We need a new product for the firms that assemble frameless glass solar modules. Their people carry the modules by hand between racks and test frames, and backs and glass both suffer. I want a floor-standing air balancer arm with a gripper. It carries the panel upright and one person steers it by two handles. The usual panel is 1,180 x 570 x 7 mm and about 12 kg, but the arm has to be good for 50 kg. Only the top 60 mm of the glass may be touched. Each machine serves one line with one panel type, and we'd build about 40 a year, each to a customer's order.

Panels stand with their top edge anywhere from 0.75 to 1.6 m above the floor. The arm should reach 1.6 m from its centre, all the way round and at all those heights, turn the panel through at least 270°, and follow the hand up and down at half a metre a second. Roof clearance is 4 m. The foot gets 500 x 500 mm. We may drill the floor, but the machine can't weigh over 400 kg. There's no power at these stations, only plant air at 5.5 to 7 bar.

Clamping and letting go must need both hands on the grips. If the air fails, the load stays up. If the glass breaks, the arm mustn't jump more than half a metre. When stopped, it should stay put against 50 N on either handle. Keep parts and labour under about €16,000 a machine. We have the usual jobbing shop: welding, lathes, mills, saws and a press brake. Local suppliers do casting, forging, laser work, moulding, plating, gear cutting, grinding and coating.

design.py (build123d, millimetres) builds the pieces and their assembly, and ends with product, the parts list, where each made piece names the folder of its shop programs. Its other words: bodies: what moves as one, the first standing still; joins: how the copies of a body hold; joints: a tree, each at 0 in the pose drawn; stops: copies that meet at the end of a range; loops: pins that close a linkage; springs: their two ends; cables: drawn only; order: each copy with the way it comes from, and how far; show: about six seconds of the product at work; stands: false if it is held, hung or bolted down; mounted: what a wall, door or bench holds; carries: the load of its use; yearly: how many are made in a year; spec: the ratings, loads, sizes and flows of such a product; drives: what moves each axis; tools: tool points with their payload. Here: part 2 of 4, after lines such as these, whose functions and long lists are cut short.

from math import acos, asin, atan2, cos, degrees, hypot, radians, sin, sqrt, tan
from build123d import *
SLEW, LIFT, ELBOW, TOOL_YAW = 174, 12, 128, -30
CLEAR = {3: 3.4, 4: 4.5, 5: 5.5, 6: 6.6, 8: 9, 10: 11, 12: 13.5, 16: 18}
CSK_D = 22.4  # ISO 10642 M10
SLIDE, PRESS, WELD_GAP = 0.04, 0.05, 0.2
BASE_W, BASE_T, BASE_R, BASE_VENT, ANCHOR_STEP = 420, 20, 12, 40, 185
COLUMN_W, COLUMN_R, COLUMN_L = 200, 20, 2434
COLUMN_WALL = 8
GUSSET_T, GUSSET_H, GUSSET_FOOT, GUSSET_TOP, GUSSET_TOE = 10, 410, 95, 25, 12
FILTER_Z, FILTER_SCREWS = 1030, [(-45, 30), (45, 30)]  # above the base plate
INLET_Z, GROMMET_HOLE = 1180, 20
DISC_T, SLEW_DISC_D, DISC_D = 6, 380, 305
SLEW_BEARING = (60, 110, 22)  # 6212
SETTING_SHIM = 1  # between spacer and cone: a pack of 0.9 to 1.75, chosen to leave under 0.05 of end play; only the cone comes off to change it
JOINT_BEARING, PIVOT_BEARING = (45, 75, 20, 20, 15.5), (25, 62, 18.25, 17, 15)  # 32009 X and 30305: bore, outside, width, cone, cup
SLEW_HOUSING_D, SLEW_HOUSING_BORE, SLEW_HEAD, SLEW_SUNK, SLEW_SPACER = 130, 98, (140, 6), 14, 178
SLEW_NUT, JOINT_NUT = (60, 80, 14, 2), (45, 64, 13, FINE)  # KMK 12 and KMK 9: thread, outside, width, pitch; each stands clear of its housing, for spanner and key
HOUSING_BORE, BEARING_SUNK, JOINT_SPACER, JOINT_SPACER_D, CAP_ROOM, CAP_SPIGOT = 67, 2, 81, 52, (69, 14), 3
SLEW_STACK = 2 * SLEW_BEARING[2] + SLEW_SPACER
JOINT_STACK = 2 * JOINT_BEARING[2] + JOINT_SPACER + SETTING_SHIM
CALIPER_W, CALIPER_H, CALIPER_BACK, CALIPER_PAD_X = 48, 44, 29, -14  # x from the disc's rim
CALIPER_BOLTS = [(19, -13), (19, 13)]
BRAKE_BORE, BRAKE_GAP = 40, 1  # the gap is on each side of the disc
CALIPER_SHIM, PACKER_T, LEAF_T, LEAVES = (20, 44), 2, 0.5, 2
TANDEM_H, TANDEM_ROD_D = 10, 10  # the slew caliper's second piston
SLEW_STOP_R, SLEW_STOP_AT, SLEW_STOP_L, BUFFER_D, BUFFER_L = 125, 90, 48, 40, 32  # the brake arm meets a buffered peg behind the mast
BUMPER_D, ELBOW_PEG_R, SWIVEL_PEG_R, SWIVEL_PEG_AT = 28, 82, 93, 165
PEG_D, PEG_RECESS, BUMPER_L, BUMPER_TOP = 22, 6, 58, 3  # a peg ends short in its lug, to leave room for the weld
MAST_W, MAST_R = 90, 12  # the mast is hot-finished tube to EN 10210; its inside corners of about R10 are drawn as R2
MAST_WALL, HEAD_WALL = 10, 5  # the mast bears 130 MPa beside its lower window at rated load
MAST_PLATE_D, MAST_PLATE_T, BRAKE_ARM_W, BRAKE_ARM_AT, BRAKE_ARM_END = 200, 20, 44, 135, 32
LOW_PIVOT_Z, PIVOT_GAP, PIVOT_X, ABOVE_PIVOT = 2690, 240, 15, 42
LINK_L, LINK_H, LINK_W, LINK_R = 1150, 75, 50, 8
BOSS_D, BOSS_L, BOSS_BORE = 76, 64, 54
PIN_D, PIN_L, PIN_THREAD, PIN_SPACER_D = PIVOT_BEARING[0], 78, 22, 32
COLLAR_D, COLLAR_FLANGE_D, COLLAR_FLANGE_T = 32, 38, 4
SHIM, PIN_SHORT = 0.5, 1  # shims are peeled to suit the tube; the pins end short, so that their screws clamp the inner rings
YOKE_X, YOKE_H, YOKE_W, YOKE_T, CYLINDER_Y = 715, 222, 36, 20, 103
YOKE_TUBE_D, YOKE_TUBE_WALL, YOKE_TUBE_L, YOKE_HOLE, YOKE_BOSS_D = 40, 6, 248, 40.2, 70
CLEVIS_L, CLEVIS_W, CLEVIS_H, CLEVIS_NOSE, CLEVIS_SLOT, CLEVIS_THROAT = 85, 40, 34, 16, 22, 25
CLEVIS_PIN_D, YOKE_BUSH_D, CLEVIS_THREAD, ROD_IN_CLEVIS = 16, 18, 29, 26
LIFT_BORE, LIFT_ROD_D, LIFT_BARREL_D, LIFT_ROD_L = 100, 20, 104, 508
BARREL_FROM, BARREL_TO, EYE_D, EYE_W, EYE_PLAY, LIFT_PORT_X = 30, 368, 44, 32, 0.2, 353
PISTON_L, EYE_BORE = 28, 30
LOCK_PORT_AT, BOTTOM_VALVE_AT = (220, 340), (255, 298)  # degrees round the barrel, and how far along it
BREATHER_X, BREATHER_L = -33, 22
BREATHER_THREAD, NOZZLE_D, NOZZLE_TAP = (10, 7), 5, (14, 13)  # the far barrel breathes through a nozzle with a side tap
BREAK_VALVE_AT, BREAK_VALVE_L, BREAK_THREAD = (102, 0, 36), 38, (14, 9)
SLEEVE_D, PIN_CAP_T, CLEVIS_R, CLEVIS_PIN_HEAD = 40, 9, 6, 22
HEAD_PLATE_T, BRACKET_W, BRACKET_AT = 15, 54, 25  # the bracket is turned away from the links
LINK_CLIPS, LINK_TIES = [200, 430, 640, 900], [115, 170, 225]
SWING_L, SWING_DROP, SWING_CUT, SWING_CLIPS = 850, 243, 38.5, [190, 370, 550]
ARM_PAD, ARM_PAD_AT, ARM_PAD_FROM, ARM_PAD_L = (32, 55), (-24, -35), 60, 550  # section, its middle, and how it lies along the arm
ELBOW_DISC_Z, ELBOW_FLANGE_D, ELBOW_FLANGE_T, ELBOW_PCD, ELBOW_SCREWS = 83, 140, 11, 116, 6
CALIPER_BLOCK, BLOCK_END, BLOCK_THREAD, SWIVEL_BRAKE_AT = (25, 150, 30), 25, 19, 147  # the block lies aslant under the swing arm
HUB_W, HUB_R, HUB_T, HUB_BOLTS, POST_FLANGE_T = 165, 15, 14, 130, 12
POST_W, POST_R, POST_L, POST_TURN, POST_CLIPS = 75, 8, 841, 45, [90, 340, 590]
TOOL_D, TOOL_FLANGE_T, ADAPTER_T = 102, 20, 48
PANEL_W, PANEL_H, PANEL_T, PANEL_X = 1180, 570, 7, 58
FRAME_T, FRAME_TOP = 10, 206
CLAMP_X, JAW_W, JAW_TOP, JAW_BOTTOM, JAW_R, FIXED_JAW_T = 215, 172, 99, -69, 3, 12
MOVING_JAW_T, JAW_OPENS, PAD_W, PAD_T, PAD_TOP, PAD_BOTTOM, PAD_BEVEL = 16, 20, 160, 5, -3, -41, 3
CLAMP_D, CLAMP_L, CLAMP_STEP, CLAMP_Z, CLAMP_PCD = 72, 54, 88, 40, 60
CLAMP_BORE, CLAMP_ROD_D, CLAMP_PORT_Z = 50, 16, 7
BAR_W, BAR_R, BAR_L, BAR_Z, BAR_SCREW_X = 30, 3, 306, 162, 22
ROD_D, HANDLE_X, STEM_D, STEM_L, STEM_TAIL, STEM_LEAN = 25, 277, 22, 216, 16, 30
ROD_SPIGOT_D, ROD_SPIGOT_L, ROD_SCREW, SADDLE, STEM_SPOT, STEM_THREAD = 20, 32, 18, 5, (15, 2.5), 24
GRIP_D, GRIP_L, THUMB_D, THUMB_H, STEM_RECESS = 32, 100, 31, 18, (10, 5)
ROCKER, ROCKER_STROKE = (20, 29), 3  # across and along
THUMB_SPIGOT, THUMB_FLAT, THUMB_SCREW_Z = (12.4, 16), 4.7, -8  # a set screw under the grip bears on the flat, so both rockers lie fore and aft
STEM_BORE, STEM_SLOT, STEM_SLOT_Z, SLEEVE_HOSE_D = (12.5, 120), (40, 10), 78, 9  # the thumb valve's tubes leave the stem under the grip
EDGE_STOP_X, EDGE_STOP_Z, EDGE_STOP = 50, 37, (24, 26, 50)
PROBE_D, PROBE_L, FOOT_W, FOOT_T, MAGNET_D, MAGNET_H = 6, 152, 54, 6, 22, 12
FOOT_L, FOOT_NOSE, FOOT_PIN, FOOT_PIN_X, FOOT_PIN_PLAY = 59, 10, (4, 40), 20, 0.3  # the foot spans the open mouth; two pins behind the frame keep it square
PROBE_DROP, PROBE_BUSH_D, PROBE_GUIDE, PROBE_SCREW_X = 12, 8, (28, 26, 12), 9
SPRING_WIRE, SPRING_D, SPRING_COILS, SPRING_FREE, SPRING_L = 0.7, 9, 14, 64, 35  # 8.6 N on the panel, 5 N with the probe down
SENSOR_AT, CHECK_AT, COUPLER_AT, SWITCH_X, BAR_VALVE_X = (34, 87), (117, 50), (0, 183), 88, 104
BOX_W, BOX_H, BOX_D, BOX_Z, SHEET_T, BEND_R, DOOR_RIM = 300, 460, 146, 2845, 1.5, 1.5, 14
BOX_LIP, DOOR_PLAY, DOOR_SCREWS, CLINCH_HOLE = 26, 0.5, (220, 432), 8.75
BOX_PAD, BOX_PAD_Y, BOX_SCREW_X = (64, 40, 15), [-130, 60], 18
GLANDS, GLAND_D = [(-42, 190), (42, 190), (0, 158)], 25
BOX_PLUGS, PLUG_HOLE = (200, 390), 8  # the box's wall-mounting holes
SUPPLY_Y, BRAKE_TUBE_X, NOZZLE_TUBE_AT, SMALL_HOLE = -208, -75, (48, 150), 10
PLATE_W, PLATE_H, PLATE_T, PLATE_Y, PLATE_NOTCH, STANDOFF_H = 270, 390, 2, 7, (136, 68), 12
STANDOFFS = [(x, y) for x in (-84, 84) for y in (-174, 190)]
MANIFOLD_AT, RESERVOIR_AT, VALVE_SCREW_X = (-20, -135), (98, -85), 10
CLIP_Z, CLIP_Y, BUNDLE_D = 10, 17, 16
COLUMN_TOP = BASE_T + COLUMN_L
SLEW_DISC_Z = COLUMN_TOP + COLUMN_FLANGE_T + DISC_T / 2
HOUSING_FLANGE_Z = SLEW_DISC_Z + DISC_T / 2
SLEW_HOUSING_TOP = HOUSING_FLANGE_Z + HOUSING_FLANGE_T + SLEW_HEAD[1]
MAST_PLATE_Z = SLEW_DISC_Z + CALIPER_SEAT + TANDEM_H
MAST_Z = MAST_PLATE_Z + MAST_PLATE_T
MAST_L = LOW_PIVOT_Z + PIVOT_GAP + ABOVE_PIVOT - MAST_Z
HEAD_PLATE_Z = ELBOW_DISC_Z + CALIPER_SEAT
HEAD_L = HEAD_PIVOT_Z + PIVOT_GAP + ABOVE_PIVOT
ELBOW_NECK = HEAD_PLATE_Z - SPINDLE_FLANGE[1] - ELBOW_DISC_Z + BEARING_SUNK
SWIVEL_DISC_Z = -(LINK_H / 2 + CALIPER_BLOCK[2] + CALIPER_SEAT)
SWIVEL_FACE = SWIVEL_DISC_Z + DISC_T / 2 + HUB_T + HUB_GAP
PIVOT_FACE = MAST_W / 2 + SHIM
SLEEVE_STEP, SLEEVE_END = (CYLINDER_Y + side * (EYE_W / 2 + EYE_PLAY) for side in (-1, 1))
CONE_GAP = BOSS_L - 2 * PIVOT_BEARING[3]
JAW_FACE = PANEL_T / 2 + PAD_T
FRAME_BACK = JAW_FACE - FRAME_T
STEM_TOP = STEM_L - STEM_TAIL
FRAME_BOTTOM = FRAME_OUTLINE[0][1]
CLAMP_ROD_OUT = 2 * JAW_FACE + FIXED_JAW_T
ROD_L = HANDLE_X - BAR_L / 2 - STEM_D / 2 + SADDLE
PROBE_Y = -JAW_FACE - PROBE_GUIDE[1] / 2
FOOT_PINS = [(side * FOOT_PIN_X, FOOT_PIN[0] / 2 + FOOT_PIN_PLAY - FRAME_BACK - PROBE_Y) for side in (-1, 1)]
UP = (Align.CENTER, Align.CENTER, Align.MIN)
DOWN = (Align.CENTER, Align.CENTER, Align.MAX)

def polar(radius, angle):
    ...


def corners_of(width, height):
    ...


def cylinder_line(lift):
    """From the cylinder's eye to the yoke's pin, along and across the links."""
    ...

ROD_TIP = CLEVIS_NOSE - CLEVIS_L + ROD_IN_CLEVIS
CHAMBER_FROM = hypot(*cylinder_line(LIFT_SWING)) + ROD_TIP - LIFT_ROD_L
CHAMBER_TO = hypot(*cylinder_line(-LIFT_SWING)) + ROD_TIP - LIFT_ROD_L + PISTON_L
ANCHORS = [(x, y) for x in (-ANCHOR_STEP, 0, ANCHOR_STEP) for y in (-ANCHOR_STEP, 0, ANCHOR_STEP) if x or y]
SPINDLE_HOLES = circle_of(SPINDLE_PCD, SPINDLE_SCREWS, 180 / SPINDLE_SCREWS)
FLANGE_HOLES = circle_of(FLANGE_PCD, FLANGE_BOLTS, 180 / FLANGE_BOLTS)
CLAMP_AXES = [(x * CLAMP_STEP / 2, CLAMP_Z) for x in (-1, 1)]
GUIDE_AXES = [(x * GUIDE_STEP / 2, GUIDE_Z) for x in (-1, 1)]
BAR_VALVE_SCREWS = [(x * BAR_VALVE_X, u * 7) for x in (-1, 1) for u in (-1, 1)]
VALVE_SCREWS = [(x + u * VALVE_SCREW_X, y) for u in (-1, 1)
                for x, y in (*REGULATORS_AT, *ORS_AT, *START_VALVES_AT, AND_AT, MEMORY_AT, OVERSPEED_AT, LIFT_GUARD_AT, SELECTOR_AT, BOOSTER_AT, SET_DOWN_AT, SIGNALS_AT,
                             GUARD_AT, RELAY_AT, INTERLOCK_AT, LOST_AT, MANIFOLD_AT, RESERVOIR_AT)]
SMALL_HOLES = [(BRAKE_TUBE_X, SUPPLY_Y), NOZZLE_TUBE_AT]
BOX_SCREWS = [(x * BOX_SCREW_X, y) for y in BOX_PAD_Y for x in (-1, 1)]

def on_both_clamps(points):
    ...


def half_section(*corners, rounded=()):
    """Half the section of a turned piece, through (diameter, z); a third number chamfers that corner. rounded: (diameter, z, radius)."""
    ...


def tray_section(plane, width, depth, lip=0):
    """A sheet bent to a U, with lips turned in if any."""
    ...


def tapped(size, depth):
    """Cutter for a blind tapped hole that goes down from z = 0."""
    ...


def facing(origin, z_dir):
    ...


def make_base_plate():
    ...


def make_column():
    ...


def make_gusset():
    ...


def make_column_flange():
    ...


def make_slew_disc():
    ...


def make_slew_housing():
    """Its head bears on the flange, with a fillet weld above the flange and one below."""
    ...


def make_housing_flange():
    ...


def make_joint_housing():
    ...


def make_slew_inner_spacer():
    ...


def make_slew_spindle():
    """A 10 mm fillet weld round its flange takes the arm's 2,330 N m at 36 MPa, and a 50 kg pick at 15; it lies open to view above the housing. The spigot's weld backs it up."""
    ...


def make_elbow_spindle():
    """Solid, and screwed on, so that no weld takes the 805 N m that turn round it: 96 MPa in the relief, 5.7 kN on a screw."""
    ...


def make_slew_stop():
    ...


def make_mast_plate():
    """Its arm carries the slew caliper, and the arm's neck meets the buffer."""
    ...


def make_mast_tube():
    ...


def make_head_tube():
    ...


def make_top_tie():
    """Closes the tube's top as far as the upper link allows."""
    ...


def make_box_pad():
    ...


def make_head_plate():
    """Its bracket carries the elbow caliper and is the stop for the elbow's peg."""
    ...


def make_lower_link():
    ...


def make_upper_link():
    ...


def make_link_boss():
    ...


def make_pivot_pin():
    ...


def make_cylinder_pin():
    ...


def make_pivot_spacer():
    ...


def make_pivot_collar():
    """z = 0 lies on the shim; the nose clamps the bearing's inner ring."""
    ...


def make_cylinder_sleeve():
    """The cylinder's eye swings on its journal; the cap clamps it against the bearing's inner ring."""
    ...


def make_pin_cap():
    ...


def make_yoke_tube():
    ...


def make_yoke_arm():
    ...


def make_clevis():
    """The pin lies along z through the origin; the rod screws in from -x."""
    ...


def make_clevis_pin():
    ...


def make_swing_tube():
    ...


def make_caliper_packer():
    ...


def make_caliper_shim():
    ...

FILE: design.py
def handle_rod(lean):
    """z runs outward from the bar's end; the stem lies in the saddle, along y."""
    spigot = ROD_SPIGOT_D - SLIDE
    with BuildPart() as rod:
        revolve(half_section((0, -ROD_SPIGOT_L), (spigot, -ROD_SPIGOT_L, 1), (spigot, 0), (ROD_D, 0), (ROD_D, ROD_L), (0, ROD_L)), Axis.Z)
        with Locations((0, 0, ROD_L)):
            add(tapped(8, STEM_THREAD), mode=Mode.SUBTRACT)
        with Locations(facing((0, 0, HANDLE_X - BAR_L / 2), (0, 1, 0))):
            Cylinder(STEM_D / 2, 2 * ROD_D, mode=Mode.SUBTRACT)
        with Locations(facing((0, 0, -ROD_SCREW), (*polar(1, 90 + lean), 0))):
            Hole(8 / 2)
    return rod.part


def make_right_handle_rod():
    return handle_rod(STEM_LEAN)


def make_left_handle_rod():
    return handle_rod(-STEM_LEAN)


def make_handle_stem():
    """Solid where its screw clamps it, and bored under the grip; spot-faced on both sides, to serve either hand."""
    (bore, deep), (recess, sunk) = STEM_BORE, STEM_RECESS
    with BuildPart() as stem:
        with Locations((0, 0, -STEM_TAIL)):
            Cylinder(STEM_D / 2, STEM_L, align=UP)
        with Locations(*[facing((side * STEM_D / 2, 0, 0), (side, 0, 0)) for side in (-1, 1)]):
            CounterBoreHole(CLEAR[8] / 2, STEM_SPOT[0] / 2, STEM_SPOT[1])
        for end, way, d, depth in ((STEM_TOP, -1, bore, deep), (-STEM_TAIL, 1, recess, sunk)):
            floor = end + way * depth
            revolve(half_section((0, end), (d, end), (d, floor), (0, floor + way * d / 2 / tan(radians(59)))), Axis.Z, mode=Mode.SUBTRACT)
        with Locations(facing((0, STEM_D / 2, STEM_TOP + THUMB_SCREW_Z), (0, 1, 0))):
            Hole(3 / 2, STEM_D / 2)
        with BuildSketch(Plane.XZ):
            with Locations((0, STEM_SLOT_Z)):
                SlotOverall(*STEM_SLOT, rotation=90)
        extrude(amount=-STEM_D, mode=Mode.SUBTRACT)
    return stem.part


def make_edge_stop():
    """Its ledge hooks under the frame, so one bolt holds it square."""
    width, back, height = EDGE_STOP
    with BuildPart() as stop:
        with Locations((0, 0, -back)):
            Box(width, height, back, align=(Align.CENTER, Align.MIN, Align.MIN))
        Box(width, FRAME_BOTTOM, FRAME_T, align=(Align.CENTER, Align.MIN, Align.MIN))
        with Locations((0, EDGE_STOP_Z)):
            Hole(CLEAR[8] / 2)
    return stop.part


def make_probe_guide():
    width, depth, height = PROBE_GUIDE
    with BuildPart() as guide:
        Box(width, height, depth, align=UP)
        with Locations(facing((0, 0, depth / 2), (0, 1, 0))):
            Hole(PROBE_BUSH_D / 2)
        with GridLocations(2 * PROBE_SCREW_X, 0, 2, 1):
            Hole(4 / 2)
    return guide.part


def make_probe_rod():
    with BuildPart() as rod:
        Cylinder(PROBE_D / 2, PROBE_L, align=UP)
        chamfer(rod.edges().filter_by(GeomType.CIRCLE), 0.5)
    return rod.part


def make_probe_foot():
    with BuildPart() as foot:
        with BuildSketch():
            with Locations((0, FOOT_L / 2 - FOOT_NOSE)):
                RectangleRounded(FOOT_W, FOOT_L, 6)
        extrude(amount=FOOT_T)
        Hole(PROBE_D / 2)
        with Locations(*FOOT_PINS):
            Hole(FOOT_PIN[0] / 2)
    return foot.part


def make_probe_spring():
    with BuildPart() as spring:
        Cylinder(SPRING_D / 2, SPRING_L, align=UP)
        Hole(SPRING_D / 2 - SPRING_WIRE)
    return spring.part


# ================================================================ control box
def make_enclosure():
    bend = BEND_R + SHEET_T
    with BuildPart() as box:
        extrude(tray_section(Plane.XZ, BOX_W, BOX_D), BOX_H / 2 - bend, both=True)
        extrude(tray_section(Plane.YZ, BOX_H, BOX_D, BOX_LIP), BOX_W / 2 - bend, both=True)
        with BuildSketch():
            for points, d in ((GLANDS, GLAND_D + 0.5), (BOX_SCREWS, CLEAR[8]), (STANDOFFS, CLINCH_HOLE), (corners_of(*BOX_PLUGS), PLUG_HOLE),
                              ([(0, SUPPLY_Y)], GROMMET_HOLE), (SMALL_HOLES, SMALL_HOLE)):
                with Locations(*points):
                    Circle(d / 2)
        extrude(amount=SHEET_T, mode=Mode.SUBTRACT)
        with Locations((0, 0, BOX_D)), GridLocations(*DOOR_SCREWS, 2, 2):
            Hole(CLINCH_HOLE / 2, 2 * SHEET_T)
    return box.part


DOOR_W, DOOR_H = (size + 2 * (DOOR_PLAY + SHEET_T + BEND_R) for size in (BOX_W, BOX_H))


def make_door():
    bend = BEND_R + SHEET_T
    with BuildPart() as door:
        extrude(tray_section(Plane.XZ, DOOR_W, DOOR_RIM), DOOR_H / 2 - bend, both=True)
        extrude(tray_section(Plane.YZ, DOOR_H, DOOR_RIM), DOOR_W / 2 - bend, both=True)
        with GridLocations(*DOOR_SCREWS, 2, 2):
            Hole(7 / 2)
    return door.part


def make_valve_plate():
    with BuildPart() as plate:
        with BuildSketch():
            with Locations((0, PLATE_Y)):
                RectangleRounded(PLATE_W, PLATE_H, 6)
            with Locations((0, PLATE_Y + PLATE_H / 2)):
                RectangleRounded(PLATE_NOTCH[0], 2 * PLATE_NOTCH[1], 10, mode=Mode.SUBTRACT)
            with Locations(*STANDOFFS):
                Circle(7 / 2, mode=Mode.SUBTRACT)
            with Locations(*VALVE_SCREWS):
                Circle(CLEAR[4] / 2, mode=Mode.SUBTRACT)
        extrude(amount=PLATE_T)
    return plate.part


# ================================================================ bought: fasteners and bearings
def hexagon(plane, across_flats):
    with BuildSketch(plane) as section:
        RegularPolygon(across_flats / 2, 6, major_radius=False)
    return section.sketch


def cap_screw(d, length):
    head, key = {4: (7, 3), 5: (8.5, 4), 6: (10, 5), 8: (13, 6), 10: (16, 8)}[d]
    with BuildPart() as screw:
        revolve(half_section((0, -length), (d, -length, 0.5), (d, 0), (head, 0), (head, d, d / 12), (0, d)), Axis.Z)
        extrude(hexagon(Plane.XY.offset(d), key), -0.55 * d, mode=Mode.SUBTRACT)
    return screw.part


def button_screw(d, length):
    head, key = {3: (5.7, 2), 4: (7.6, 2.5), 5: (9.5, 3), 6: (10.5, 4), 8: (14, 5)}[d]
    high = 0.55 * d
    with BuildPart() as screw:
        revolve(half_section((0, -length), (d, -length, 0.5), (d, 0), (head, 0), (head, 0.15 * high), (0.9 * head, 0.4 * high), (1.2 * key, high), (0, high)), Axis.Z)
        extrude(hexagon(Plane.XY.offset(high), key), -0.6 * high, mode=Mode.SUBTRACT)
    return screw.part


def countersunk_screw(d, length):
    head, key = {4: (8.96, 2.5), 10: (CSK_D, 6)}[d]
    with BuildPart() as screw:
        revolve(half_section((0, -length), (d, -length, d / 10), (d, (d - head) / 2), (head, 0), (0, 0)), Axis.Z)
        extrude(hexagon(Plane.XY, key), -0.44 * d, mode=Mode.SUBTRACT)
    return screw.part


def set_screw(d, length):
    with BuildPart() as screw:
        revolve(half_section((0, -length), (d, -length, 0.12 * d), (d, 0), (0, 0)), Axis.Z)
        extrude(hexagon(Plane.XY, d / 2), -0.78 * d, mode=Mode.SUBTRACT)
    return screw.part


def hex_bolt(d, length):
    flats, high = {8: (13, 5.3), 12: (18, 7.5)}[d]
    with BuildPart() as bolt:
        extrude(hexagon(Plane.XY, flats), high)
        revolve(half_section((0, -length), (d, -length, 0.6), (d, 0), (0, 0)), Axis.Z)
    return bolt.part


def hex_nut(d, flats, high):
    with BuildPart() as nut:
        extrude(hexagon(Plane.XY, flats), high)
        Hole(d / 2)
    return nut.part


def make_nylon_nut():
    with BuildPart() as nut:
        extrude(hexagon(Plane.XY, 13), 6.8)
        revolve(half_section((0, 6.8), (12.2, 6.8), (10.4, 9.2), (0, 9.2)), Axis.Z)
        Hole(8 / 2)
    return nut.part


def plain_ring(bore, outside, high):
    with BuildPart() as ring:
        Cylinder(outside / 2, high, align=UP)
        Hole(bore / 2)
    return ring.part


def setting_shim(shaft, outside):
    return plain_ring(shaft + 0.1, outside, SETTING_SHIM)


def plain_rod(d, low, high):
    with BuildPart() as rod:
        revolve(half_section((0, low), (d, low, d / 12), (d, high, d / 12), (0, high)), Axis.Z)
    return rod.part


def make_clinch_nut():
    with BuildPart() as nut:
        revolve(half_section((6, -0.9), (CLINCH_HOLE, -0.9), (CLINCH_HOLE, 0), (11, 0), (11, 4), (6, 4)), Axis.Z)
    return nut.part


def make_e_clip():
    with BuildPart() as clip:
        with BuildSketch():
            Circle(23 / 2)
            Circle(12 / 2, mode=Mode.SUBTRACT)
            Rectangle(12, 10.2, align=(Align.MIN, Align.CENTER), mode=Mode.SUBTRACT)
        extrude(amount=1.3)
    return clip.part


def inner_ring(bore, outside, width):
    land = bore + 0.32 * (outside - bore)
    with BuildPart() as ring:
        revolve(half_section((bore, 0, 1.1), (land, 0), (land, width), (bore, width, 1.1)), Axis.Z)
    return ring.part


def outer_ring(bore, outside, width):
    """With balls and seals as one ring."""
    inside, land = bore + 0.32 * (outside - bore) + 0.03, outside - 0.32 * (outside - bore)
    with BuildPart() as ring:
        revolve(half_section((inside, 0.3), (land, 0.3), (land, 0), (outside, 0, 0.6), (outside, width, 0.6), (land, width), (land, width - 0.3), (inside, width - 0.3)), Axis.Z)
    return ring.part


def race(size, z):
    """The diameter of a tapered bearing's outer race, z from the back of its cone."""
    bore, outside, width, _, cup_w = size
    return outside - (outside - bore) * (0.3 - 0.2 * (width - z) / cup_w)


def cone(size):
    """With rollers, cage and sealing ring as one ring."""
    bore, outside, width, cone_w, cup_w = size
    rib, nose, first, last = (bore + outside) / 2, bore + (outside - bore) / 4, width - cup_w, cone_w - 1
    with BuildPart() as ring:
        revolve(half_section((bore, 0, 1.1), (rib, 0), (rib, first), (race(size, first) - 0.03, first), (race(size, last) - 0.03, last), (nose, last), (nose, cone_w), (bore, cone_w, 0.5)), Axis.Z)
    return ring.part


def cup(size):
    _, outside, width, _, cup_w = size
    first = width - cup_w
    with BuildPart() as ring:
        revolve(half_section((race(size, first), first), (outside, first, 0.3), (outside, width, 1), (race(size, width), width)), Axis.Z)
    return ring.part


def locknut(d, outside, width, pitch):
    with BuildPart() as nut:
        revolve(half_section((d, 0), (outside, 0, 2), (outside, width, 1), (d, width)), Axis.Z)
        with PolarLocations(outside / 2, 4):
            Box(6, 7, width, align=UP, mode=Mode.SUBTRACT)
    return nut.part


def grommet(bore, hole, wall):
    with BuildPart() as ring:
        revolve(half_section((bore, 2), (hole + 4, 2), (hole + 4, 0), (hole, 0), (hole, -wall), (hole + 2, -wall), (hole, -wall - 2), (bore, -wall - 2)), Axis.Z)
    return ring.part


def make_hole_plug():
    with BuildPart() as plug:
        revolve(half_section((0, 2), (PLUG_HOLE + 4, 2, 1), (PLUG_HOLE + 4, 0), (PLUG_HOLE, 0), (PLUG_HOLE, -SHEET_T), (PLUG_HOLE + 1.5, -SHEET_T), (PLUG_HOLE - 1, -SHEET_T - 2), (0, -SHEET_T - 2)), Axis.Z)
    return plug.part


def make_cable_tie():
    with BuildPart() as tie:
        with BuildSketch(Plane.YZ):
            Circle(BUNDLE_D / 2 + 1.2)
            with Locations((0, -BUNDLE_D / 2 - 3)):
                Rectangle(7, 6)
            Circle(BUNDLE_D / 2, mode=Mode.SUBTRACT)
        extrude(amount=3.8, both=True)
    return tie.part


def make_gland():
    with BuildPart() as gland:
        extrude(hexagon(Plane.XY, 30), 7)
        revolve(half_section((0, -10), (GLAND_D, -10), (GLAND_D, 7), (29, 7), (29, 26, 4), (0, 26)), Axis.Z)
        Hole((BUNDLE_D + 1) / 2)
    return gland.part


def make_hose_clip():
    """P-clip: the screw is at the origin, the hose runs along x beside it."""
    with BuildPart() as clip:
        with BuildSketch(Plane.YZ):
            with Locations((CLIP_Y, CLIP_Z)):
                Circle(CLIP_Z)
            with Locations((-7, 0)):
                Rectangle(CLIP_Y + 7, 2, align=(Align.MIN, Align.MIN))
            with Locations((CLIP_Y, CLIP_Z)):
                Circle(BUNDLE_D / 2 + 0.5, mode=Mode.SUBTRACT)
        extrude(amount=6, both=True)
        Hole(CLEAR[4] / 2)
    return clip.part


def make_grip():
    bore = STEM_D - 0.6  # stretched over the stem
    with BuildPart() as grip:
        revolve(half_section((bore, 0), (bore, -GRIP_L), (GRIP_D - 2, -GRIP_L), (GRIP_D, -GRIP_L / 2), (THUMB_D, 0)), Axis.Z)
    return grip.part


def peg_cap(outside, length):
    bore = PEG_D - 0.6  # stretched over the peg
    with BuildPart() as cap:
        revolve(half_section((0, 0), (bore, 0), (bore, BUMPER_TOP - length), (outside, BUMPER_TOP - length), (outside, BUMPER_TOP, 2), (0, BUMPER_TOP)), Axis.Z)
    return cap.part


def make_yoke_plug():
    outside, shank = YOKE_TUBE_D, YOKE_TUBE_D - 2 * YOKE_TUBE_WALL + 0.8
    with BuildPart() as plug:
        revolve(half_section((0, -8), (shank, -8, 1), (shank, 0), (outside - 2, 0), (outside - 2, 2, 1), (0, 2)), Axis.Z)
    return plug.part


def make_arm_pad():
    """Foam round one lower edge of the swing tube; the hose lies under the other."""
    with BuildPart() as pad:
        with BuildSketch(Plane.YZ.offset(ARM_PAD_FROM)):
            with Locations(ARM_PAD_AT):
                RectangleRounded(*ARM_PAD, 8)
            RectangleRounded(LINK_W, LINK_H, LINK_R, mode=Mode.SUBTRACT)
        extrude(amount=ARM_PAD_L)
    return pad.part


def make_panel():
    with BuildPart() as panel:
        Box(PANEL_W, PANEL_T, PANEL_H, align=DOWN)
    return panel.part


# ================================================================ bought: cylinders and brakes (z runs along the rod)
def on_barrel(angle, along, radius):
    """z points outward, x back toward the eye."""
    return Location(Plane((*polar(radius, angle), along), x_dir=(0, 0, -1), z_dir=(*polar(1, angle), 0)))


def make_lift_barrel():
    with BuildPart() as barrel:
        revolve(half_section((0, BARREL_FROM), (LIFT_BARREL_D, BARREL_FROM, 4), (LIFT_BARREL_D, BARREL_TO, 4), (36, BARREL_TO), (36, BARREL_TO + 14, 1), (LIFT_ROD_D + 0.1, BARREL_TO + 14),
                             (LIFT_ROD_D + 0.1, CHAMBER_TO), (LIFT_BORE, CHAMBER_TO), (LIFT_BORE, CHAMBER_FROM), (0, CHAMBER_FROM)), Axis.Z)
        with BuildSketch(Plane.XZ):
            Circle(EYE_D / 2)
            Rectangle(EYE_D, BARREL_FROM, align=(Align.CENTER, Align.MIN))
            Circle(EYE_BORE / 2, mode=Mode.SUBTRACT)
        extrude(amount=EYE_W / 2, both=True)
        with Locations(facing((-LIFT_BARREL_D / 2 + 2, 0, LIFT_PORT_X), (-1, 0, 0))):
            Cylinder(11, 3, align=UP, mode=Mode.SUBTRACT)
            Hole(16 / 2, 12)
        with Locations((-LIFT_BARREL_D / 2 + 12, 0, LIFT_PORT_X)):
            Hole(4, LIFT_PORT_X - CHAMBER_TO)  # from the port to the rod side
        with Locations(on_barrel(*LOCK_PORT_AT, LIFT_BARREL_D / 2 - 1)):
            Cylinder(5.5, 2, align=UP, mode=Mode.SUBTRACT)
            Hole(5 / 2, 6)  # frees the rod lock in the head
        with Locations(facing((BREATHER_X, 0, BARREL_FROM), (0, 0, -1))):
            Hole(BREATHER_THREAD[0] / 2, CHAMBER_FROM - BARREL_FROM + 1)  # the side behind the piston breathes here
    return barrel.part


def make_lift_rod():
    with BuildPart() as rod:
        revolve(half_section((0, 0), (16, 0, 1), (16, -36), (LIFT_ROD_D, -36), (LIFT_ROD_D, PISTON_L - LIFT_ROD_L), (LIFT_BORE - 0.1, PISTON_L - LIFT_ROD_L, 1),
                             (LIFT_BORE - 0.1, -LIFT_ROD_L, 1), (0, -LIFT_ROD_L)), Axis.Z)
    return rod.part


HOLDING_PORTS = {"pilot": (BREAK_VALVE_AT[0] + 14, -6.5, 14), "gauge": (BREAK_VALVE_AT[0] + 14, 6.5, 14)}  # the gauge port lies on the cylinder's side of the seat


def make_holding_valve():
    """Screws into the lift cylinder's port; the valve lies back along the barrel, toward +x."""
    with BuildPart() as valve:
        revolve(half_section((0, -9), (16, -9), (16, 0), (20, 0), (20, 26, 2), (0, 26)), Axis.Z)
        with Locations(facing((0, 0, 17), (1, 0, 0))):
            Cylinder(7, 70, align=UP)
        with Locations((BREAK_VALVE_AT[0], 0, 26)):
            Box(34, 26, 38, align=(Align.MAX, Align.CENTER, Align.CENTER))
        with Locations(facing(BREAK_VALVE_AT, (1, 0, 0))):
            Hole(BREAK_THREAD[0] / 2, BREAK_THREAD[1] + 1)
        with Locations(*[facing(mouth, (1, 0, 0)) for mouth in HOLDING_PORTS.values()]):
            Cylinder(4.5, 14, align=DOWN)
    return valve.part


def fitting(screw, flats, length):
    """A thread, a hexagon and a round body; z = 0 is its shoulder."""
    d, deep = screw
    with BuildPart() as body:
        revolve(half_section((0, -deep), (d, -deep, 0.8), (d, 0), (flats - 0.5, 0), (flats - 0.5, length, 1), (0, length)), Axis.Z)
        extrude(hexagon(Plane.XY, flats), flats / 2)
    return body.part


def make_speed_nozzle():
    reach, high = NOZZLE_TAP
    with BuildPart() as nozzle:
        add(fitting(BREATHER_THREAD, 12, BREATHER_L))
        with Locations(facing((0, 0, high), (1, 0, 0))):
            Cylinder(4, reach, align=UP)
        Hole(NOZZLE_D / 2)
    return nozzle.part


def make_bottom_valve():
    """Its band goes round the lift barrel, along x; the piston's magnet works it."""
    with BuildPart() as valve:
        with BuildSketch(Plane.YZ):
            Circle(LIFT_BARREL_D / 2 + 0.8)
            Circle(LIFT_BARREL_D / 2, mode=Mode.SUBTRACT)
        extrude(amount=5, both=True)
        with Locations((0, 0, LIFT_BARREL_D / 2 + 0.4)):
            Box(36, 24, 16, align=UP)
        with Locations(*[facing((18, y, LIFT_BARREL_D / 2 + 9), (1, 0, 0)) for y in (-6, 6)]):
            Cylinder(4.5, PORT_L, align=UP)
    return valve.part


def make_clamp_barrel():
    chamber = 10
    with BuildPart() as barrel:
        revolve(half_section((CLAMP_ROD_D + 0.1, 0), (CLAMP_D, 0), (CLAMP_D, CLAMP_L, 1), (44, CLAMP_L), (44, CLAMP_L - 2), (0, CLAMP_L - 2), (0, CLAMP_L - 7),
                             (CLAMP_BORE, CLAMP_L - 7), (CLAMP_BORE, chamber), (CLAMP_ROD_D + 0.1, chamber)), Axis.Z)
        with Locations((0, 0, CLAMP_L)), PolarLocations(CLAMP_PCD / 2, 4, 45):
            CounterBoreHole(CLEAR[5] / 2, 9 / 2, 6)
        with Locations(facing((0, CLAMP_D / 2 - 1, CLAMP_PORT_Z), (0, 1, 0))):
            Cylinder(5.5, 2, align=UP, mode=Mode.SUBTRACT)
            Hole(5 / 2, 6)
            Hole(1.5, 15)
        with Locations((0, CLAMP_BORE / 2 - 3, chamber)):
            Hole(1.5, 4)
    return barrel.part


def make_clamp_rod():
    piston = 10 + JAW_OPENS
    with BuildPart() as rod:
        revolve(half_section((8, -CLAMP_ROD_OUT), (CLAMP_ROD_D, -CLAMP_ROD_OUT, 0.5), (CLAMP_ROD_D, piston), (CLAMP_BORE - 0.1, piston), (CLAMP_BORE - 0.1, piston + 12),
                             (0, piston + 12), (0, 18 - CLAMP_ROD_OUT), (8, 18 - CLAMP_ROD_OUT)), Axis.Z)
    return rod.part


def caliper(taller=0):
    """The origin is on the disc's rim, in its middle plane; +x points outward."""
    with BuildPart() as body:
        with BuildSketch(Plane.XY.offset(-CALIPER_H / 2)):
            with Locations((CALIPER_PAD_X, 0)):
                Circle(CALIPER_W / 2)
                Rectangle(CALIPER_BACK - CALIPER_PAD_X, CALIPER_W, align=(Align.MIN, Align.CENTER))
        extrude(amount=CALIPER_H + taller)
        with Locations((3, 0, 0)):
            Box(CALIPER_W, CALIPER_W, DISC_T + 4, align=(Align.MAX, Align.CENTER, Align.CENTER), mode=Mode.SUBTRACT)
        with Locations((CALIPER_PAD_X, 0, -DISC_T / 2 - BRAKE_GAP)):
            Cylinder(13, 2, align=DOWN)  # the lower pad closes too; it is drawn with the body
        with Locations((CALIPER_PAD_X, 0, DISC_T / 2)):
            Cylinder(13.05, 6, align=UP, mode=Mode.SUBTRACT)
        with Locations((CALIPER_PAD_X, 0, DISC_T / 2 + 5)):
            Cylinder(BRAKE_BORE / 2, 10, align=UP, mode=Mode.SUBTRACT)
        with Locations(*CALIPER_BOLTS):
            Hole(CLEAR[8] / 2)
        with Locations(facing((CALIPER_BACK, 0, 12), (1, 0, 0))):
            Hole(5 / 2, 6)
            Hole(1.5, 25)
    return body.part


def make_brake_piston():
    face = DISC_T / 2 + BRAKE_GAP
    with BuildPart() as piston:
        revolve(half_section((0, face), (26, face), (26, face + 6), (BRAKE_BORE - 0.1, face + 6), (BRAKE_BORE - 0.1, DISC_T / 2 + 15), (0, DISC_T / 2 + 15)), Axis.Z)
    return piston.part


def make_air_elbow():
    with BuildPart() as elbow:
        revolve(half_section((0, -4), (5, -4), (5, 0), (9, 0), (9, 14, 1.5), (0, 14)), Axis.Z)
        with Locations(facing((0, 0, 9), (1, 0, 0))):
            Cylinder(4, 14, align=UP)
    return elbow.part


# ================================================================ bought: valves (the back lies on z = 0; ports are name: (x, y, tube))
def row(step, names, y=0):
    """Ports for 4 mm tube, side by side about the middle; None leaves a place free."""
    return {name: ((k - (len(names) - 1) / 2) * step, y, 4) for k, name in enumerate(names) if name}


PORT_L, INLET_H = 10, 25
REGULATOR, REGULATOR_PORTS = (62, 44, 44), row(50, ["in", "out"], -14)
SELECTOR, SELECTOR_PORTS = (72, 30, 30), row(18, ["empty", "pilot", "loaded", "out"])
BOOSTER, BOOSTER_PORTS = (66, 66, 44), {"in": (22, 20, 10), "out": (-22, 20, 10), "pilot": (-26, -20, 4)}
SET_DOWN, SET_DOWN_PORTS = (76, 32, 40), {"near": (-29, 0, 10), "in": (-10, 0, 10), "far": (29, 0, 10), "pilot": (10, 10, 4)}
LOGIC, LOGIC_PORTS = (54, 26, 30), row(18, ["in", "pilot", "out"])
MINI, MINI_PORTS, OR_PORTS = (40, 24, 26), row(12, ["in", "pilot", "out"]), row(12, ["first", "out", "second"])
AND_PORTS = row(12, ["release", "set-down"], -6) | row(12, ["free", "bottom"], 6)
OVERSPEED_PORTS = row(12, ["latch", "in"], -6) | row(12, ["run", "pilot"], 6)
MEMORY_PORTS = row(12, ["selector", "in", "set"], -6) | row(12, ["lost", "reset"], 6)
RELAY, RELAY_PORTS = (62, 26, 30), row(15, ["slew", "in", "pilot", "bundle"])
LOST_PORTS = row(18, ["held", "far", "loaded"], -6) | row(18, ["free", "in", "near"], 6)
MANIFOLD = (140, 28, 36)
MANIFOLD_PORTS = row(12, ["guard pilot", "relay", "loaded", "memory", "empty", "guard", None, None, None, "grip", None]) | {"booster": (20, 0, 10), "reservoir": (62, 0, 8)}
SIGNALS = (146, 26, 24)  # ports of one name are joined inside, and to that tube of the bundle
SIGNAL_PORTS = (row(11, ["held 1", "run 1", "release 1", "off", "brake", None, None, None, "gauge 4", "gauge 1", None, "run 2", "grip air"], -6)
                | row(11, ["open 1", "on", "held 2", "run 3", "release 2", None, None, None, "open 2", "run 4", "gauge 3", "gauge 2", "run 5"], 6))
BAR_VALVE, TOGGLE_PORTS = (38, 44, 28), row(11, ["in", "on", "off"], 14)
CLAMP_PORTS = row(11, ["close", "set", "in"], 14) | row(11, ["right pilot", "right", "reset"], 3) | row(11, ["left", "left pilot", None], -8)
CHECK, CHECK_PORTS = (16, 54, 16), {name: (0, x, tube) for name, (x, _, tube) in row(10.5, ["inner", "outer", "switch", "pilot", "in"]).items()}
COUPLER, COUPLER_ENTRY, COUPLER_SIDE = (30, 22, 78), 55, 30
COUPLER_PORTS = dict(zip(["set", "open", "clamp air", "close", "probe", "probe air", "toggle air", "on", "off", "held"],
                         [(x, z) for x in (-7, 7) for z in range(32, 73, 10)]))  # x and z, on its underside
SENSOR, SENSOR_PORTS = (40, 26, 16), row(11, ["switch", "out", "in"])
SWITCH, SWITCH_PORTS = (38, 24, 16), row(11, ["in", "pilot", "out"])
BACK_SCREWS = [(u * VALVE_SCREW_X, 0) for u in (-1, 1)]
CHECK_SCREWS = [(0, u * VALVE_SCREW_X) for u in (-1, 1)]


def valve_block(size, ports, screws=BACK_SCREWS):
    """A valve's body with push-in ports on its front and two M4 threads in its back."""
    with BuildPart() as block:
        Box(*size, align=UP)
        chamfer(block.edges().filter_by(Axis.Z), 1.5)
        for x, y, tube in ports.values():
            with Locations((x, y, size[2])):
                Cylinder(tube / 2 + 2.5, PORT_L, align=UP)
        for x, y in screws:
            with Locations((x, y)):
                Cylinder(2, 10, align=UP, mode=Mode.SUBTRACT)
    return block.part

def make_regulator():
    with BuildPart() as regulator:
        add(valve_block(REGULATOR, REGULATOR_PORTS))
        with Locations(facing((0, REGULATOR[1] / 2, REGULATOR[2] / 2), (0, 1, 0))):
            Cylinder(20, 28, align=UP)  # bonnet
            Cylinder(14, 52, align=UP)  # knob
        with Locations((0, 2, REGULATOR[2])):
            Cylinder(19, 16, align=UP)  # gauge
    return regulator.part


def make_booster():
    with BuildPart() as booster:
        add(valve_block(BOOSTER, BOOSTER_PORTS))
        with Locations((4, -8, BOOSTER[2])):
            Cylinder(11, 20, align=UP)  # silencer
    return booster.part


def make_signal_block():
    with BuildPart() as block:
        add(valve_block(SIGNALS, SIGNAL_PORTS))
        with Locations((0, 0, SIGNALS[2])):
            Cylinder(11, PORT_L, align=UP)  # entry for the bundle
    return block.part


def make_manifold():
    with BuildPart() as manifold:
        add(valve_block(MANIFOLD, MANIFOLD_PORTS))
        with Locations(facing((-MANIFOLD_AT[0], -MANIFOLD[1] / 2, INLET_H), (0, -1, 0))):
            Cylinder(10, 14, align=UP)  # inlet with non-return valve
    return manifold.part


def make_reservoir():
    with BuildPart() as reservoir:
        add(valve_block((40, 60, 12), {}))
        with Locations(facing((0, 0, 41), (0, 1, 0))):
            Cylinder(30, 160)
        fillet(reservoir.edges().filter_by(GeomType.CIRCLE).filter_by(lambda e: abs(e.center().Y) > 70), 14)
        with Locations((0, -50, 65)):
            Cylinder(6.5, 16, align=UP)
    return reservoir.part


def make_filter_regulator():
    with BuildPart() as unit:
        with Locations((0, 10)):
            Box(116, 70, 3, align=UP)  # wall bracket
        with Locations((8, -5, 3)):
            Box(62, 46, 66, align=UP)
        with Locations((-41, -8, 14)):
            Box(36, 40, 46, align=UP)  # lockout valve
        with Locations((-41, -8, 60)):
            Cylinder(14, 16, align=UP)
        with Locations((8, -5, 69)):
            Cylinder(20, 18, align=UP)  # gauge
        with Locations(facing((8, -28, 37), (0, -1, 0))):
            Cylinder(25, 100, align=UP)  # bowl
            Cylinder(6, 115, align=UP)
        with Locations(facing((8, 18, 37), (0, 1, 0))):
            Cylinder(19, 48, align=UP)  # knob
        with Locations(facing((-10, -8, 37), (1, 0, 0))):
            Cylinder(10, 134)
        with Locations(*FILTER_SCREWS):
            Hole(CLEAR[8] / 2)
    return unit.part


def bar_valve(toggle):
    """Hangs under the handle bar by two long screws."""
    with BuildPart() as valve:
        add(valve_block(BAR_VALVE, TOGGLE_PORTS if toggle else CLAMP_PORTS, []))
        with Locations(*[facing((0, 0, BAR_VALVE[2] / 2 + y), (0, 1, 0)) for _, y in BAR_VALVE_SCREWS[:2]]):
            Hole(CLEAR[4] / 2)
        if toggle:
            Cylinder(3, 22, align=DOWN)
    return valve.part


def make_clamp_valve():
    return bar_valve(False)


def make_brake_valve():
    return bar_valve(True)


def make_grip_switch():
    """Stands on the handle bar, with its ports toward the front."""
    with BuildPart() as valve:
        Box(*SWITCH, align=UP)
        with Locations(*BACK_SCREWS):
            Hole(CLEAR[4] / 2)
        with Locations(*[facing((x, -SWITCH[1] / 2, SWITCH[2] / 2), (0, -1, 0)) for x, _, _ in SWITCH_PORTS.values()]):
            Cylinder(4.5, PORT_L, align=UP)
    return valve.part


def make_thumb_valve():
    """One rocker between two low cheeks: its far end clamps and its near end releases, so a thumb can't give both. It springs back to the middle."""
    (spigot_d, spigot_l), (wide, long) = THUMB_SPIGOT, ROCKER
    cheek, floor, tip = THUMB_H - ROCKER_STROKE, THUMB_H - 2 * ROCKER_STROKE - 2, long / 2
    half = [(3, floor), (tip, floor + ROCKER_STROKE), (tip, THUMB_H - 1), (tip - 2, THUMB_H), (3, cheek - 1)]
    with BuildPart() as rocker:
        with BuildSketch(Plane.YZ):
            Polygon(*half, *[(-y, z) for y, z in reversed(half)], align=None)
        extrude(amount=wide / 2, both=True)
        Cylinder(THUMB_D / 2 - 0.5, THUMB_H, align=UP, mode=Mode.INTERSECT)
    with BuildPart() as valve:
        revolve(half_section((0, -spigot_l), (spigot_d, -spigot_l, 0.8), (spigot_d, 0), (THUMB_D, 0), (THUMB_D, cheek, 1), (0, cheek)), Axis.Z)
        with Locations((0, 0, floor)):
            Box(wide + 1, THUMB_D, THUMB_H, align=UP, mode=Mode.SUBTRACT)
        with Locations((0, THUMB_FLAT, THUMB_SCREW_Z)):
            Box(spigot_d, spigot_d, 4, align=(Align.CENTER, Align.MIN, Align.CENTER), mode=Mode.SUBTRACT)
        add(rocker.part)
    return valve.part


def make_check_valve():
    return valve_block(CHECK, CHECK_PORTS, CHECK_SCREWS)


def make_coupler():
    with BuildPart() as coupler:
        add(valve_block(COUPLER, {}))
        with Locations(facing((0, COUPLER[1] / 2, COUPLER_ENTRY), (0, 1, 0))):
            Cylinder(11, 6, align=UP)
        with Locations(*[facing((x, -COUPLER[1] / 2, z), (0, -1, 0)) for x, z in COUPLER_PORTS.values()]):
            Cylinder(4.5, 6, align=UP)
        with Locations(*[facing((side * COUPLER[0] / 2, 0, COUPLER_SIDE), (side, 0, 0)) for side in (-1, 1)]):
            Cylinder(7, 6, align=UP)
    return coupler.part


def make_air_plug():
    with BuildPart() as plug:
        revolve(half_section((0, 0), (17, 0, 1), (17, 26, 1), (12, 26), (12, 48, 1), (8, 48), (8, 2), (0, 2)), Axis.Z)
    return plug.part


def make_sensor():
    with BuildPart() as sensor:
        add(valve_block(SENSOR, {}))
        with Locations(*[facing((x, SENSOR[1] / 2, 8), (0, 1, 0)) for x, _, _ in SENSOR_PORTS.values()]):
            Cylinder(3.5, 5, align=UP)
    return sensor.part


# ================================================================ where everything stands
FLIP, ACROSS, UPRIGHT, SIDES = Rot(180, 0, 0), Rot(-90, 0, 0), Rot(90, 0, 0), (-1, 1)


def frame_at(origin, x_dir, z_dir):
    return Location(Plane(origin, x_dir=x_dir, z_dir=z_dir))


def spread(frame, points, z=0, turn=Location()):
    return [frame * Pos(x, y, z) * turn for x, y in points]


FLOOR = Location()
MAST = Rot(0, 0, SLEW)
LOWER, UPPER = (MAST * Pos(PIVOT_X, 0, z) * Rot(0, -LIFT, 0) for z in (LOW_PIVOT_Z, LOW_PIVOT_Z + PIVOT_GAP))
HEAD = LOWER * Pos(LINK_L, 0, 0) * Rot(0, LIFT, 0) * Pos(PIVOT_X, 0, -SWING_DROP) * Rot(0, 0, 180)
SWING = HEAD * Rot(0, 0, ELBOW - 180)
TIP = SWING * Pos(SWING_L, 0, 0)
SWIVEL = (TOOL_YAW - SLEW - ELBOW) % 360
HUB = TIP * Pos(0, 0, SWIVEL_DISC_Z + DISC_T / 2) * Rot(0, 0, SWIVEL + POST_TURN)
POST = HUB * Pos(0, 0, -DISC_T - POST_FLANGE_T - POST_L)
TOOL = POST * Pos(0, 0, -TOOL_FLANGE_T) * Rot(0, 0, -POST_TURN)
GRIPPER = TOOL * Pos(0, 0, -ADAPTER_T - FRAME_TOP)
FRONT = GRIPPER * UPRIGHT
BAR_FRAME = GRIPPER * Pos(0, BAR_W / 2 - FRAME_BACK, BAR_Z)
BOX = MAST * frame_at((-MAST_W / 2 - BOX_PAD[2], 0, BOX_Z), (0, -1, 0), (-1, 0, 0))
VALVES = BOX * Pos(0, 0, STANDOFF_H + PLATE_T)
COLUMN_FACE = frame_at((-COLUMN_W / 2, 0, BASE_T), (0, -1, 0), (-1, 0, 0))
FILTER = COLUMN_FACE * Pos(0, FILTER_Z, 0)

AIR_PLUG = facing((-330, 330, 8.5), (1, 0.4, 0))

SLEW_HUB = Pos(0, 0, SLEW_HOUSING_TOP) * FLIP
JOINT_HUBS = [SWING * Pos(0, 0, ELBOW_DISC_Z) * FLIP, TIP * Pos(0, 0, SWIVEL_FACE)]
ELBOW_DISC = SWING * Pos(0, 0, ELBOW_DISC_Z - DISC_T / 2) * Rot(0, 0, BRACKET_AT)
CALIPERS = [MAST * Rot(0, 0, BRAKE_ARM_AT) * Pos(SLEW_DISC_D / 2, 0, SLEW_DISC_Z),
            HEAD * Rot(0, 0, BRACKET_AT) * Pos(DISC_D / 2, 0, ELBOW_DISC_Z),
            TIP * Rot(0, 0, SWIVEL_BRAKE_AT) * Pos(DISC_D / 2, 0, SWIVEL_DISC_Z)]
PACKERS = [place * Pos(CALIPER_BOLTS[0][0], 0, CALIPER_H / 2 + taller) for place, taller in zip(CALIPERS, (TANDEM_H, 0, 0))]
PIVOTS = [link * Pos(x, 0, 0) * ACROSS for link, x in ((LOWER, 0), (LOWER, LINK_L), (UPPER, LINK_L), (UPPER, 0))]
PIVOT_ENDS = [pivot * turn for pivot in PIVOTS for turn in (FLIP, Location())]
CYLINDER_L, CYLINDER_TILT = hypot(*cylinder_line(LIFT)), degrees(atan2(*cylinder_line(LIFT)[::-1]))
CYLINDERS = [UPPER * Pos(0, side * CYLINDER_Y, 0) * Rot(0, 90 - CYLINDER_TILT, 0) for side in SIDES]
CLEVISES = [place * frame_at((0, 0, CYLINDER_L), (0, 0, 1), (0, side, 0)) for place, side in zip(CYLINDERS, SIDES)]
CLEVIS_BACK = CYLINDER_L + CLEVIS_NOSE - CLEVIS_L
HOLDING_VALVES = [place * frame_at((2 - LIFT_BARREL_D / 2, 0, LIFT_PORT_X), (0, 0, -1), (-1, 0, 0)) for place in CYLINDERS]
BREAK_VALVES = [valve * facing(BREAK_VALVE_AT, (1, 0, 0)) for valve in HOLDING_VALVES]
BREATHERS = [place * frame_at((BREATHER_X, 0, BARREL_FROM), (0, side, 0), (0, 0, -1)) for place, side in zip(CYLINDERS, SIDES)]
LOCK_ELBOWS = [place * on_barrel(*LOCK_PORT_AT, LIFT_BARREL_D / 2 - 1) for place in CYLINDERS]
BOTTOM_VALVE = CYLINDERS[0] * on_barrel(*BOTTOM_VALVE_AT, 0)
CLAMPS = [FRONT * Pos(side * CLAMP_X, 0, 0) for side in SIDES]
JAW_FACES = [clamp * face for face in (Pos(0, 0, JAW_FACE) * Rot(0, 180, 0), Pos(0, 0, -JAW_FACE)) for clamp in CLAMPS]
BUSHES = spread(FRONT, on_both_clamps(GUIDE_AXES), -JAW_FACE, FLIP)
CLAMP_CYLINDERS = [clamp * Pos(x, z, JAW_FACE + FIXED_JAW_T) * Rot(0, 0, 0 if x * side > 0 else 180) for clamp, side in zip(CLAMPS, SIDES) for x, z in CLAMP_AXES]
CLAMP_ELBOWS = [place * frame_at((0, CLAMP_D / 2 - 1, CLAMP_PORT_Z), (way, 0, 0), (0, 1, 0)) for place, way in zip(CLAMP_CYLINDERS, (1, -1, 1, -1))]
BRAKE_ELBOWS = [place * frame_at((CALIPER_BACK, 0, 12), (0, way, 0), (1, 0, 0)) for place, way in zip(CALIPERS, (-1, 1, 1))]
HANDLE_RODS = [BAR_FRAME * frame_at((side * BAR_L / 2, 0, 0), (0, side, 0), (side, 0, 0)) * Rot(0, 0, -side * STEM_LEAN) for side in SIDES]
STEMS = [BAR_FRAME * Pos(side * HANDLE_X, 0, 0) * Rot(-STEM_LEAN, 0, 0) for side in SIDES]
BAR_VALVES = [FRONT * Pos(side * BAR_VALVE_X, BAR_Z - BAR_W / 2 - BAR_VALVE[1] / 2, FRAME_BACK - BAR_W / 2 - BAR_VALVE[2] / 2) for side in SIDES]
SWITCHES = [BAR_FRAME * Pos(side * SWITCH_X, 0, BAR_W / 2) for side in SIDES]
CHECKS = [FRONT * Pos(side * CHECK_AT[0], CHECK_AT[1], JAW_FACE) for side in SIDES]
PEGS = [ELBOW_DISC * Pos(ELBOW_PEG_R, 0, PEG_RECESS - ELBOW_FLANGE_T), HUB * Pos(*polar(SWIVEL_PEG_R, SWIVEL_PEG_AT), PEG_RECESS)]
SLEW_STOP = Pos(*polar(SLEW_STOP_R, SLEW_STOP_AT), HOUSING_FLANGE_Z + PEG_RECESS)
PROBE = GRIPPER * Pos(0, PROBE_Y, 0)
CLIPS = ([LOWER * frame_at((x, 0, -LINK_H / 2), (-1, 0, 0), (0, 0, -1)) for x in LINK_CLIPS]
         + [SWING * frame_at((x, 0, -LINK_H / 2), (-1, 0, 0), (0, 0, -1)) for x in SWING_CLIPS]
         + [POST * frame_at((-POST_W / 2, 0, z), (0, 0, 1), (-1, 0, 0)) for z in reversed(POST_CLIPS)])
UNDER_LINK = (CLIP_Y, -LINK_H / 2 - CLIP_Z)
COLUMN_CORNER = COLUMN_W / sqrt(2) - COLUMN_R * (sqrt(2) - 1)
GUSSET_ANGLES = [45, 135, 225, 315]
SLEW_BEARINGS = [SLEW_HUB * Pos(0, 0, SLEW_SUNK + z) for z in (0, SLEW_BEARING[2] + SLEW_SPACER)]
SPINDLES = [place * Pos(0, 0, BEARING_SUNK) for place in (HEAD * Pos(0, 0, ELBOW_DISC_Z) * FLIP, JOINT_HUBS[1])]
JOINT_BEARINGS = [spindle * end for spindle in SPINDLES for end in (Location(), Pos(0, 0, JOINT_STACK) * FLIP)]
PIVOT_BEARINGS = [end * Pos(0, 0, BOSS_L / 2) * FLIP for end in PIVOT_ENDS]

if __name__ == "__main__":
    def copies(piece, places):
        return [place * piece for place in places]

    assembly = Compound(children=[
        FLOOR * make_base_plate(),  # Base plate-1
        Pos(0, 0, BASE_T) * make_column(),  # Column-1
        *copies(make_gusset(), [Rot(0, 0, a) * Pos(COLUMN_CORNER, GUSSET_T / 2, BASE_T) * UPRIGHT for a in GUSSET_ANGLES]),  # Gusset
        Pos(0, 0, COLUMN_TOP) * make_column_flange(),  # Column flange-1
        *copies(plain_rod(16, -45, 0), spread(FLOOR, ANCHORS, 45)),  # Anchor stud
        *copies(plain_ring(17, 30, 3), spread(FLOOR, ANCHORS, BASE_T)),  # Anchor washer
        *copies(hex_nut(16, 24, 14.8), spread(FLOOR, ANCHORS, BASE_T + 3)),  # Anchor nut
        FILTER * make_filter_regulator(),  # Filter regulator-1
        AIR_PLUG * make_air_plug(),  # Air plug-1
        *copies(hex_bolt(8, 12), spread(FILTER, FILTER_SCREWS, 3)),  # Filter bolt
        COLUMN_FACE * Pos(0, INLET_Z, 0) * grommet(13, GROMMET_HOLE, COLUMN_WALL),  # Column grommet-1
        Pos(0, 0, SLEW_DISC_Z - DISC_T / 2) * make_slew_disc(),  # Slew disc-1
        SLEW_HUB * make_slew_housing(),  # Slew housing-1
        Pos(0, 0, HOUSING_FLANGE_Z) * make_housing_flange(),  # Housing flange-1
        *copies(plain_ring(13, 24, 2.5), spread(FLOOR, FLANGE_HOLES, COLUMN_TOP, FLIP)),  # Flange washer
        *copies(hex_bolt(12, 40), spread(FLOOR, FLANGE_HOLES, COLUMN_TOP - 2.5, FLIP)),  # Flange bolt
        *copies(outer_ring(*SLEW_BEARING), SLEW_BEARINGS),  # Slew bearing outer
        *copies(inner_ring(*SLEW_BEARING), SLEW_BEARINGS),  # Slew bearing inner
        SLEW_BEARINGS[0] * Pos(0, 0, SLEW_BEARING[2]) * make_slew_inner_spacer(),  # Slew inner spacer-1
        SLEW_STOP * make_slew_stop(),  # Slew stop-1
        SLEW_STOP * Pos(0, 0, SLEW_STOP_L) * peg_cap(BUFFER_D, BUFFER_L),  # Slew buffer-1

        SLEW_BEARINGS[0] * make_slew_spindle(),  # Slew spindle-1
        SLEW_BEARINGS[0] * Pos(0, 0, SLEW_STACK) * locknut(*SLEW_NUT),  # Slew locknut-1
        MAST * Pos(0, 0, MAST_PLATE_Z) * make_mast_plate(),  # Mast plate-1
        MAST * Pos(0, 0, MAST_Z) * make_mast_tube(),  # Mast tube-1
        *copies(make_top_tie(), [MAST * Pos(0, 0, MAST_Z + MAST_L), HEAD * Pos(0, 0, HEAD_PLATE_Z + HEAD_PLATE_T + HEAD_L)]),  # Top tie
        *copies(make_box_pad(), [BOX * Pos(0, y, -BOX_PAD[2]) for y in BOX_PAD_Y]),  # Box pad
        BOX * Pos(0, SUPPLY_Y, -BOX_PAD[2]) * grommet(13, GROMMET_HOLE, MAST_WALL),  # Mast grommet-1
        CALIPERS[0] * caliper(TANDEM_H),  # Slew caliper-1
        CALIPERS[0] * Pos(CALIPER_PAD_X, 0, 0) * make_brake_piston(),  # Slew brake piston-1
        *copies(caliper(), CALIPERS[1:]),  # Caliper
        *copies(make_brake_piston(), [place * Pos(CALIPER_PAD_X, 0, 0) for place in CALIPERS[1:]]),  # Brake piston
        *copies(make_caliper_packer(), PACKERS),  # Caliper packer
        *copies(make_caliper_shim(), [place * Pos(0, 0, PACKER_T + k * LEAF_T) for place in PACKERS for k in range(LEAVES)]),  # Caliper shim
        *copies(cap_screw(8, 70), spread(CALIPERS[0], CALIPER_BOLTS, -CALIPER_H / 2, FLIP)),  # Slew caliper screw
        *copies(cap_screw(8, 60), [bolt for place in CALIPERS[1:] for bolt in spread(place, CALIPER_BOLTS, -CALIPER_H / 2, FLIP)]),  # Caliper screw
        *copies(make_air_elbow(), BRAKE_ELBOWS + CLAMP_ELBOWS + LOCK_ELBOWS),  # Air elbow

        LOWER * make_lower_link(),  # Lower link-1
        UPPER * make_upper_link(),  # Upper link-1
        *copies(make_link_boss(), PIVOTS),  # Link boss
        *copies(cup(PIVOT_BEARING), PIVOT_BEARINGS),  # Pivot bearing outer
        *copies(cone(PIVOT_BEARING), PIVOT_BEARINGS),  # Pivot bearing inner
        *copies(make_pivot_spacer(), [pivot * Pos(0, 0, -CONE_GAP / 2) for pivot in PIVOTS]),  # Pivot spacer
        *copies(setting_shim(PIN_D, PIN_SPACER_D), [pivot * Pos(0, 0, CONE_GAP / 2 - SETTING_SHIM) for pivot in PIVOTS]),  # Pivot setting shim
        *copies(make_pivot_pin(), PIVOTS[:3]),  # Pivot pin
        PIVOTS[3] * make_cylinder_pin(),  # Cylinder pin-1
        *copies(plain_ring(COLLAR_D + 0.1, COLLAR_FLANGE_D, SHIM), [end * Pos(0, 0, MAST_W / 2) for end in PIVOT_ENDS]),  # Pivot shim
        *copies(make_pivot_collar(), [end * Pos(0, 0, PIVOT_FACE) for end in PIVOT_ENDS[:6]]),  # Pivot collar
        *copies(make_cylinder_sleeve(), [end * Pos(0, 0, PIVOT_FACE) for end in PIVOT_ENDS[6:]]),  # Cylinder sleeve
        *copies(make_pin_cap(), [end * Pos(0, 0, SLEEVE_END) for end in PIVOT_ENDS[6:]]),  # Pin cap
        *copies(countersunk_screw(10, 25), [end * Pos(0, 0, PIVOT_FACE + COLLAR_FLANGE_T if k < 6 else SLEEVE_END + PIN_CAP_T) for k, end in enumerate(PIVOT_ENDS)]),  # Pin screw
        LOWER * Pos(YOKE_X, 0, 0) * ACROSS * make_yoke_tube(),  # Yoke tube-1
        *copies(make_yoke_plug(), [LOWER * facing((YOKE_X, side * YOKE_TUBE_L / 2, 0), (0, side, 0)) for side in SIDES]),  # Yoke plug
        *copies(make_yoke_arm(), [LOWER * Pos(YOKE_X, side * CYLINDER_Y + YOKE_T / 2, 0) * UPRIGHT for side in SIDES]),  # Yoke arm
        *copies(plain_ring(CLEVIS_PIN_D, YOKE_BUSH_D, YOKE_T), [place * Pos(0, 0, -YOKE_T / 2) for place in CLEVISES]),  # Yoke bush
        *copies(make_lift_barrel(), CYLINDERS),  # Lift barrel
        *copies(make_lift_rod(), [place * Pos(0, 0, CYLINDER_L + ROD_TIP) for place in CYLINDERS]),  # Lift rod
        *copies(hex_nut(16, 24, 8), [place * Pos(0, 0, CLEVIS_BACK - 8) for place in CYLINDERS]),  # Jam nut
        *copies(make_holding_valve(), HOLDING_VALVES),  # Holding valve
        *copies(fitting(BREAK_THREAD, 17, BREAK_VALVE_L), BREAK_VALVES),  # Hose-break valve
        BREATHERS[0] * make_speed_nozzle(),  # Speed nozzle-1
        BREATHERS[1] * fitting(BREATHER_THREAD, 12, BREATHER_L),  # Breather-1
        BOTTOM_VALVE * make_bottom_valve(),  # Bottom valve-1
        *copies(make_clevis(), CLEVISES),  # Clevis
        *copies(make_clevis_pin(), [place * Pos(0, 0, CLEVIS_W / 2) for place in CLEVISES]),  # Clevis pin
        *copies(make_e_clip(), [place * Pos(0, 0, -CLEVIS_W / 2 - 1.52) for place in CLEVISES]),  # Clevis clip

        HEAD * Pos(0, 0, HEAD_PLATE_Z) * make_head_plate(),  # Head plate-1
        HEAD * Pos(0, 0, HEAD_PLATE_Z + HEAD_PLATE_T) * make_head_tube(),  # Head tube-1
        SPINDLES[0] * make_elbow_spindle(),  # Elbow spindle-1
        *copies(cap_screw(8, 25), spread(SPINDLES[0], SPINDLE_HOLES, -ELBOW_NECK)),  # Spindle screw
        SWING * make_swing_tube(),  # Swing tube-1
        SWING * make_arm_pad(),  # Arm pad-1
        *copies(make_joint_housing(), JOINT_HUBS),  # Joint housing
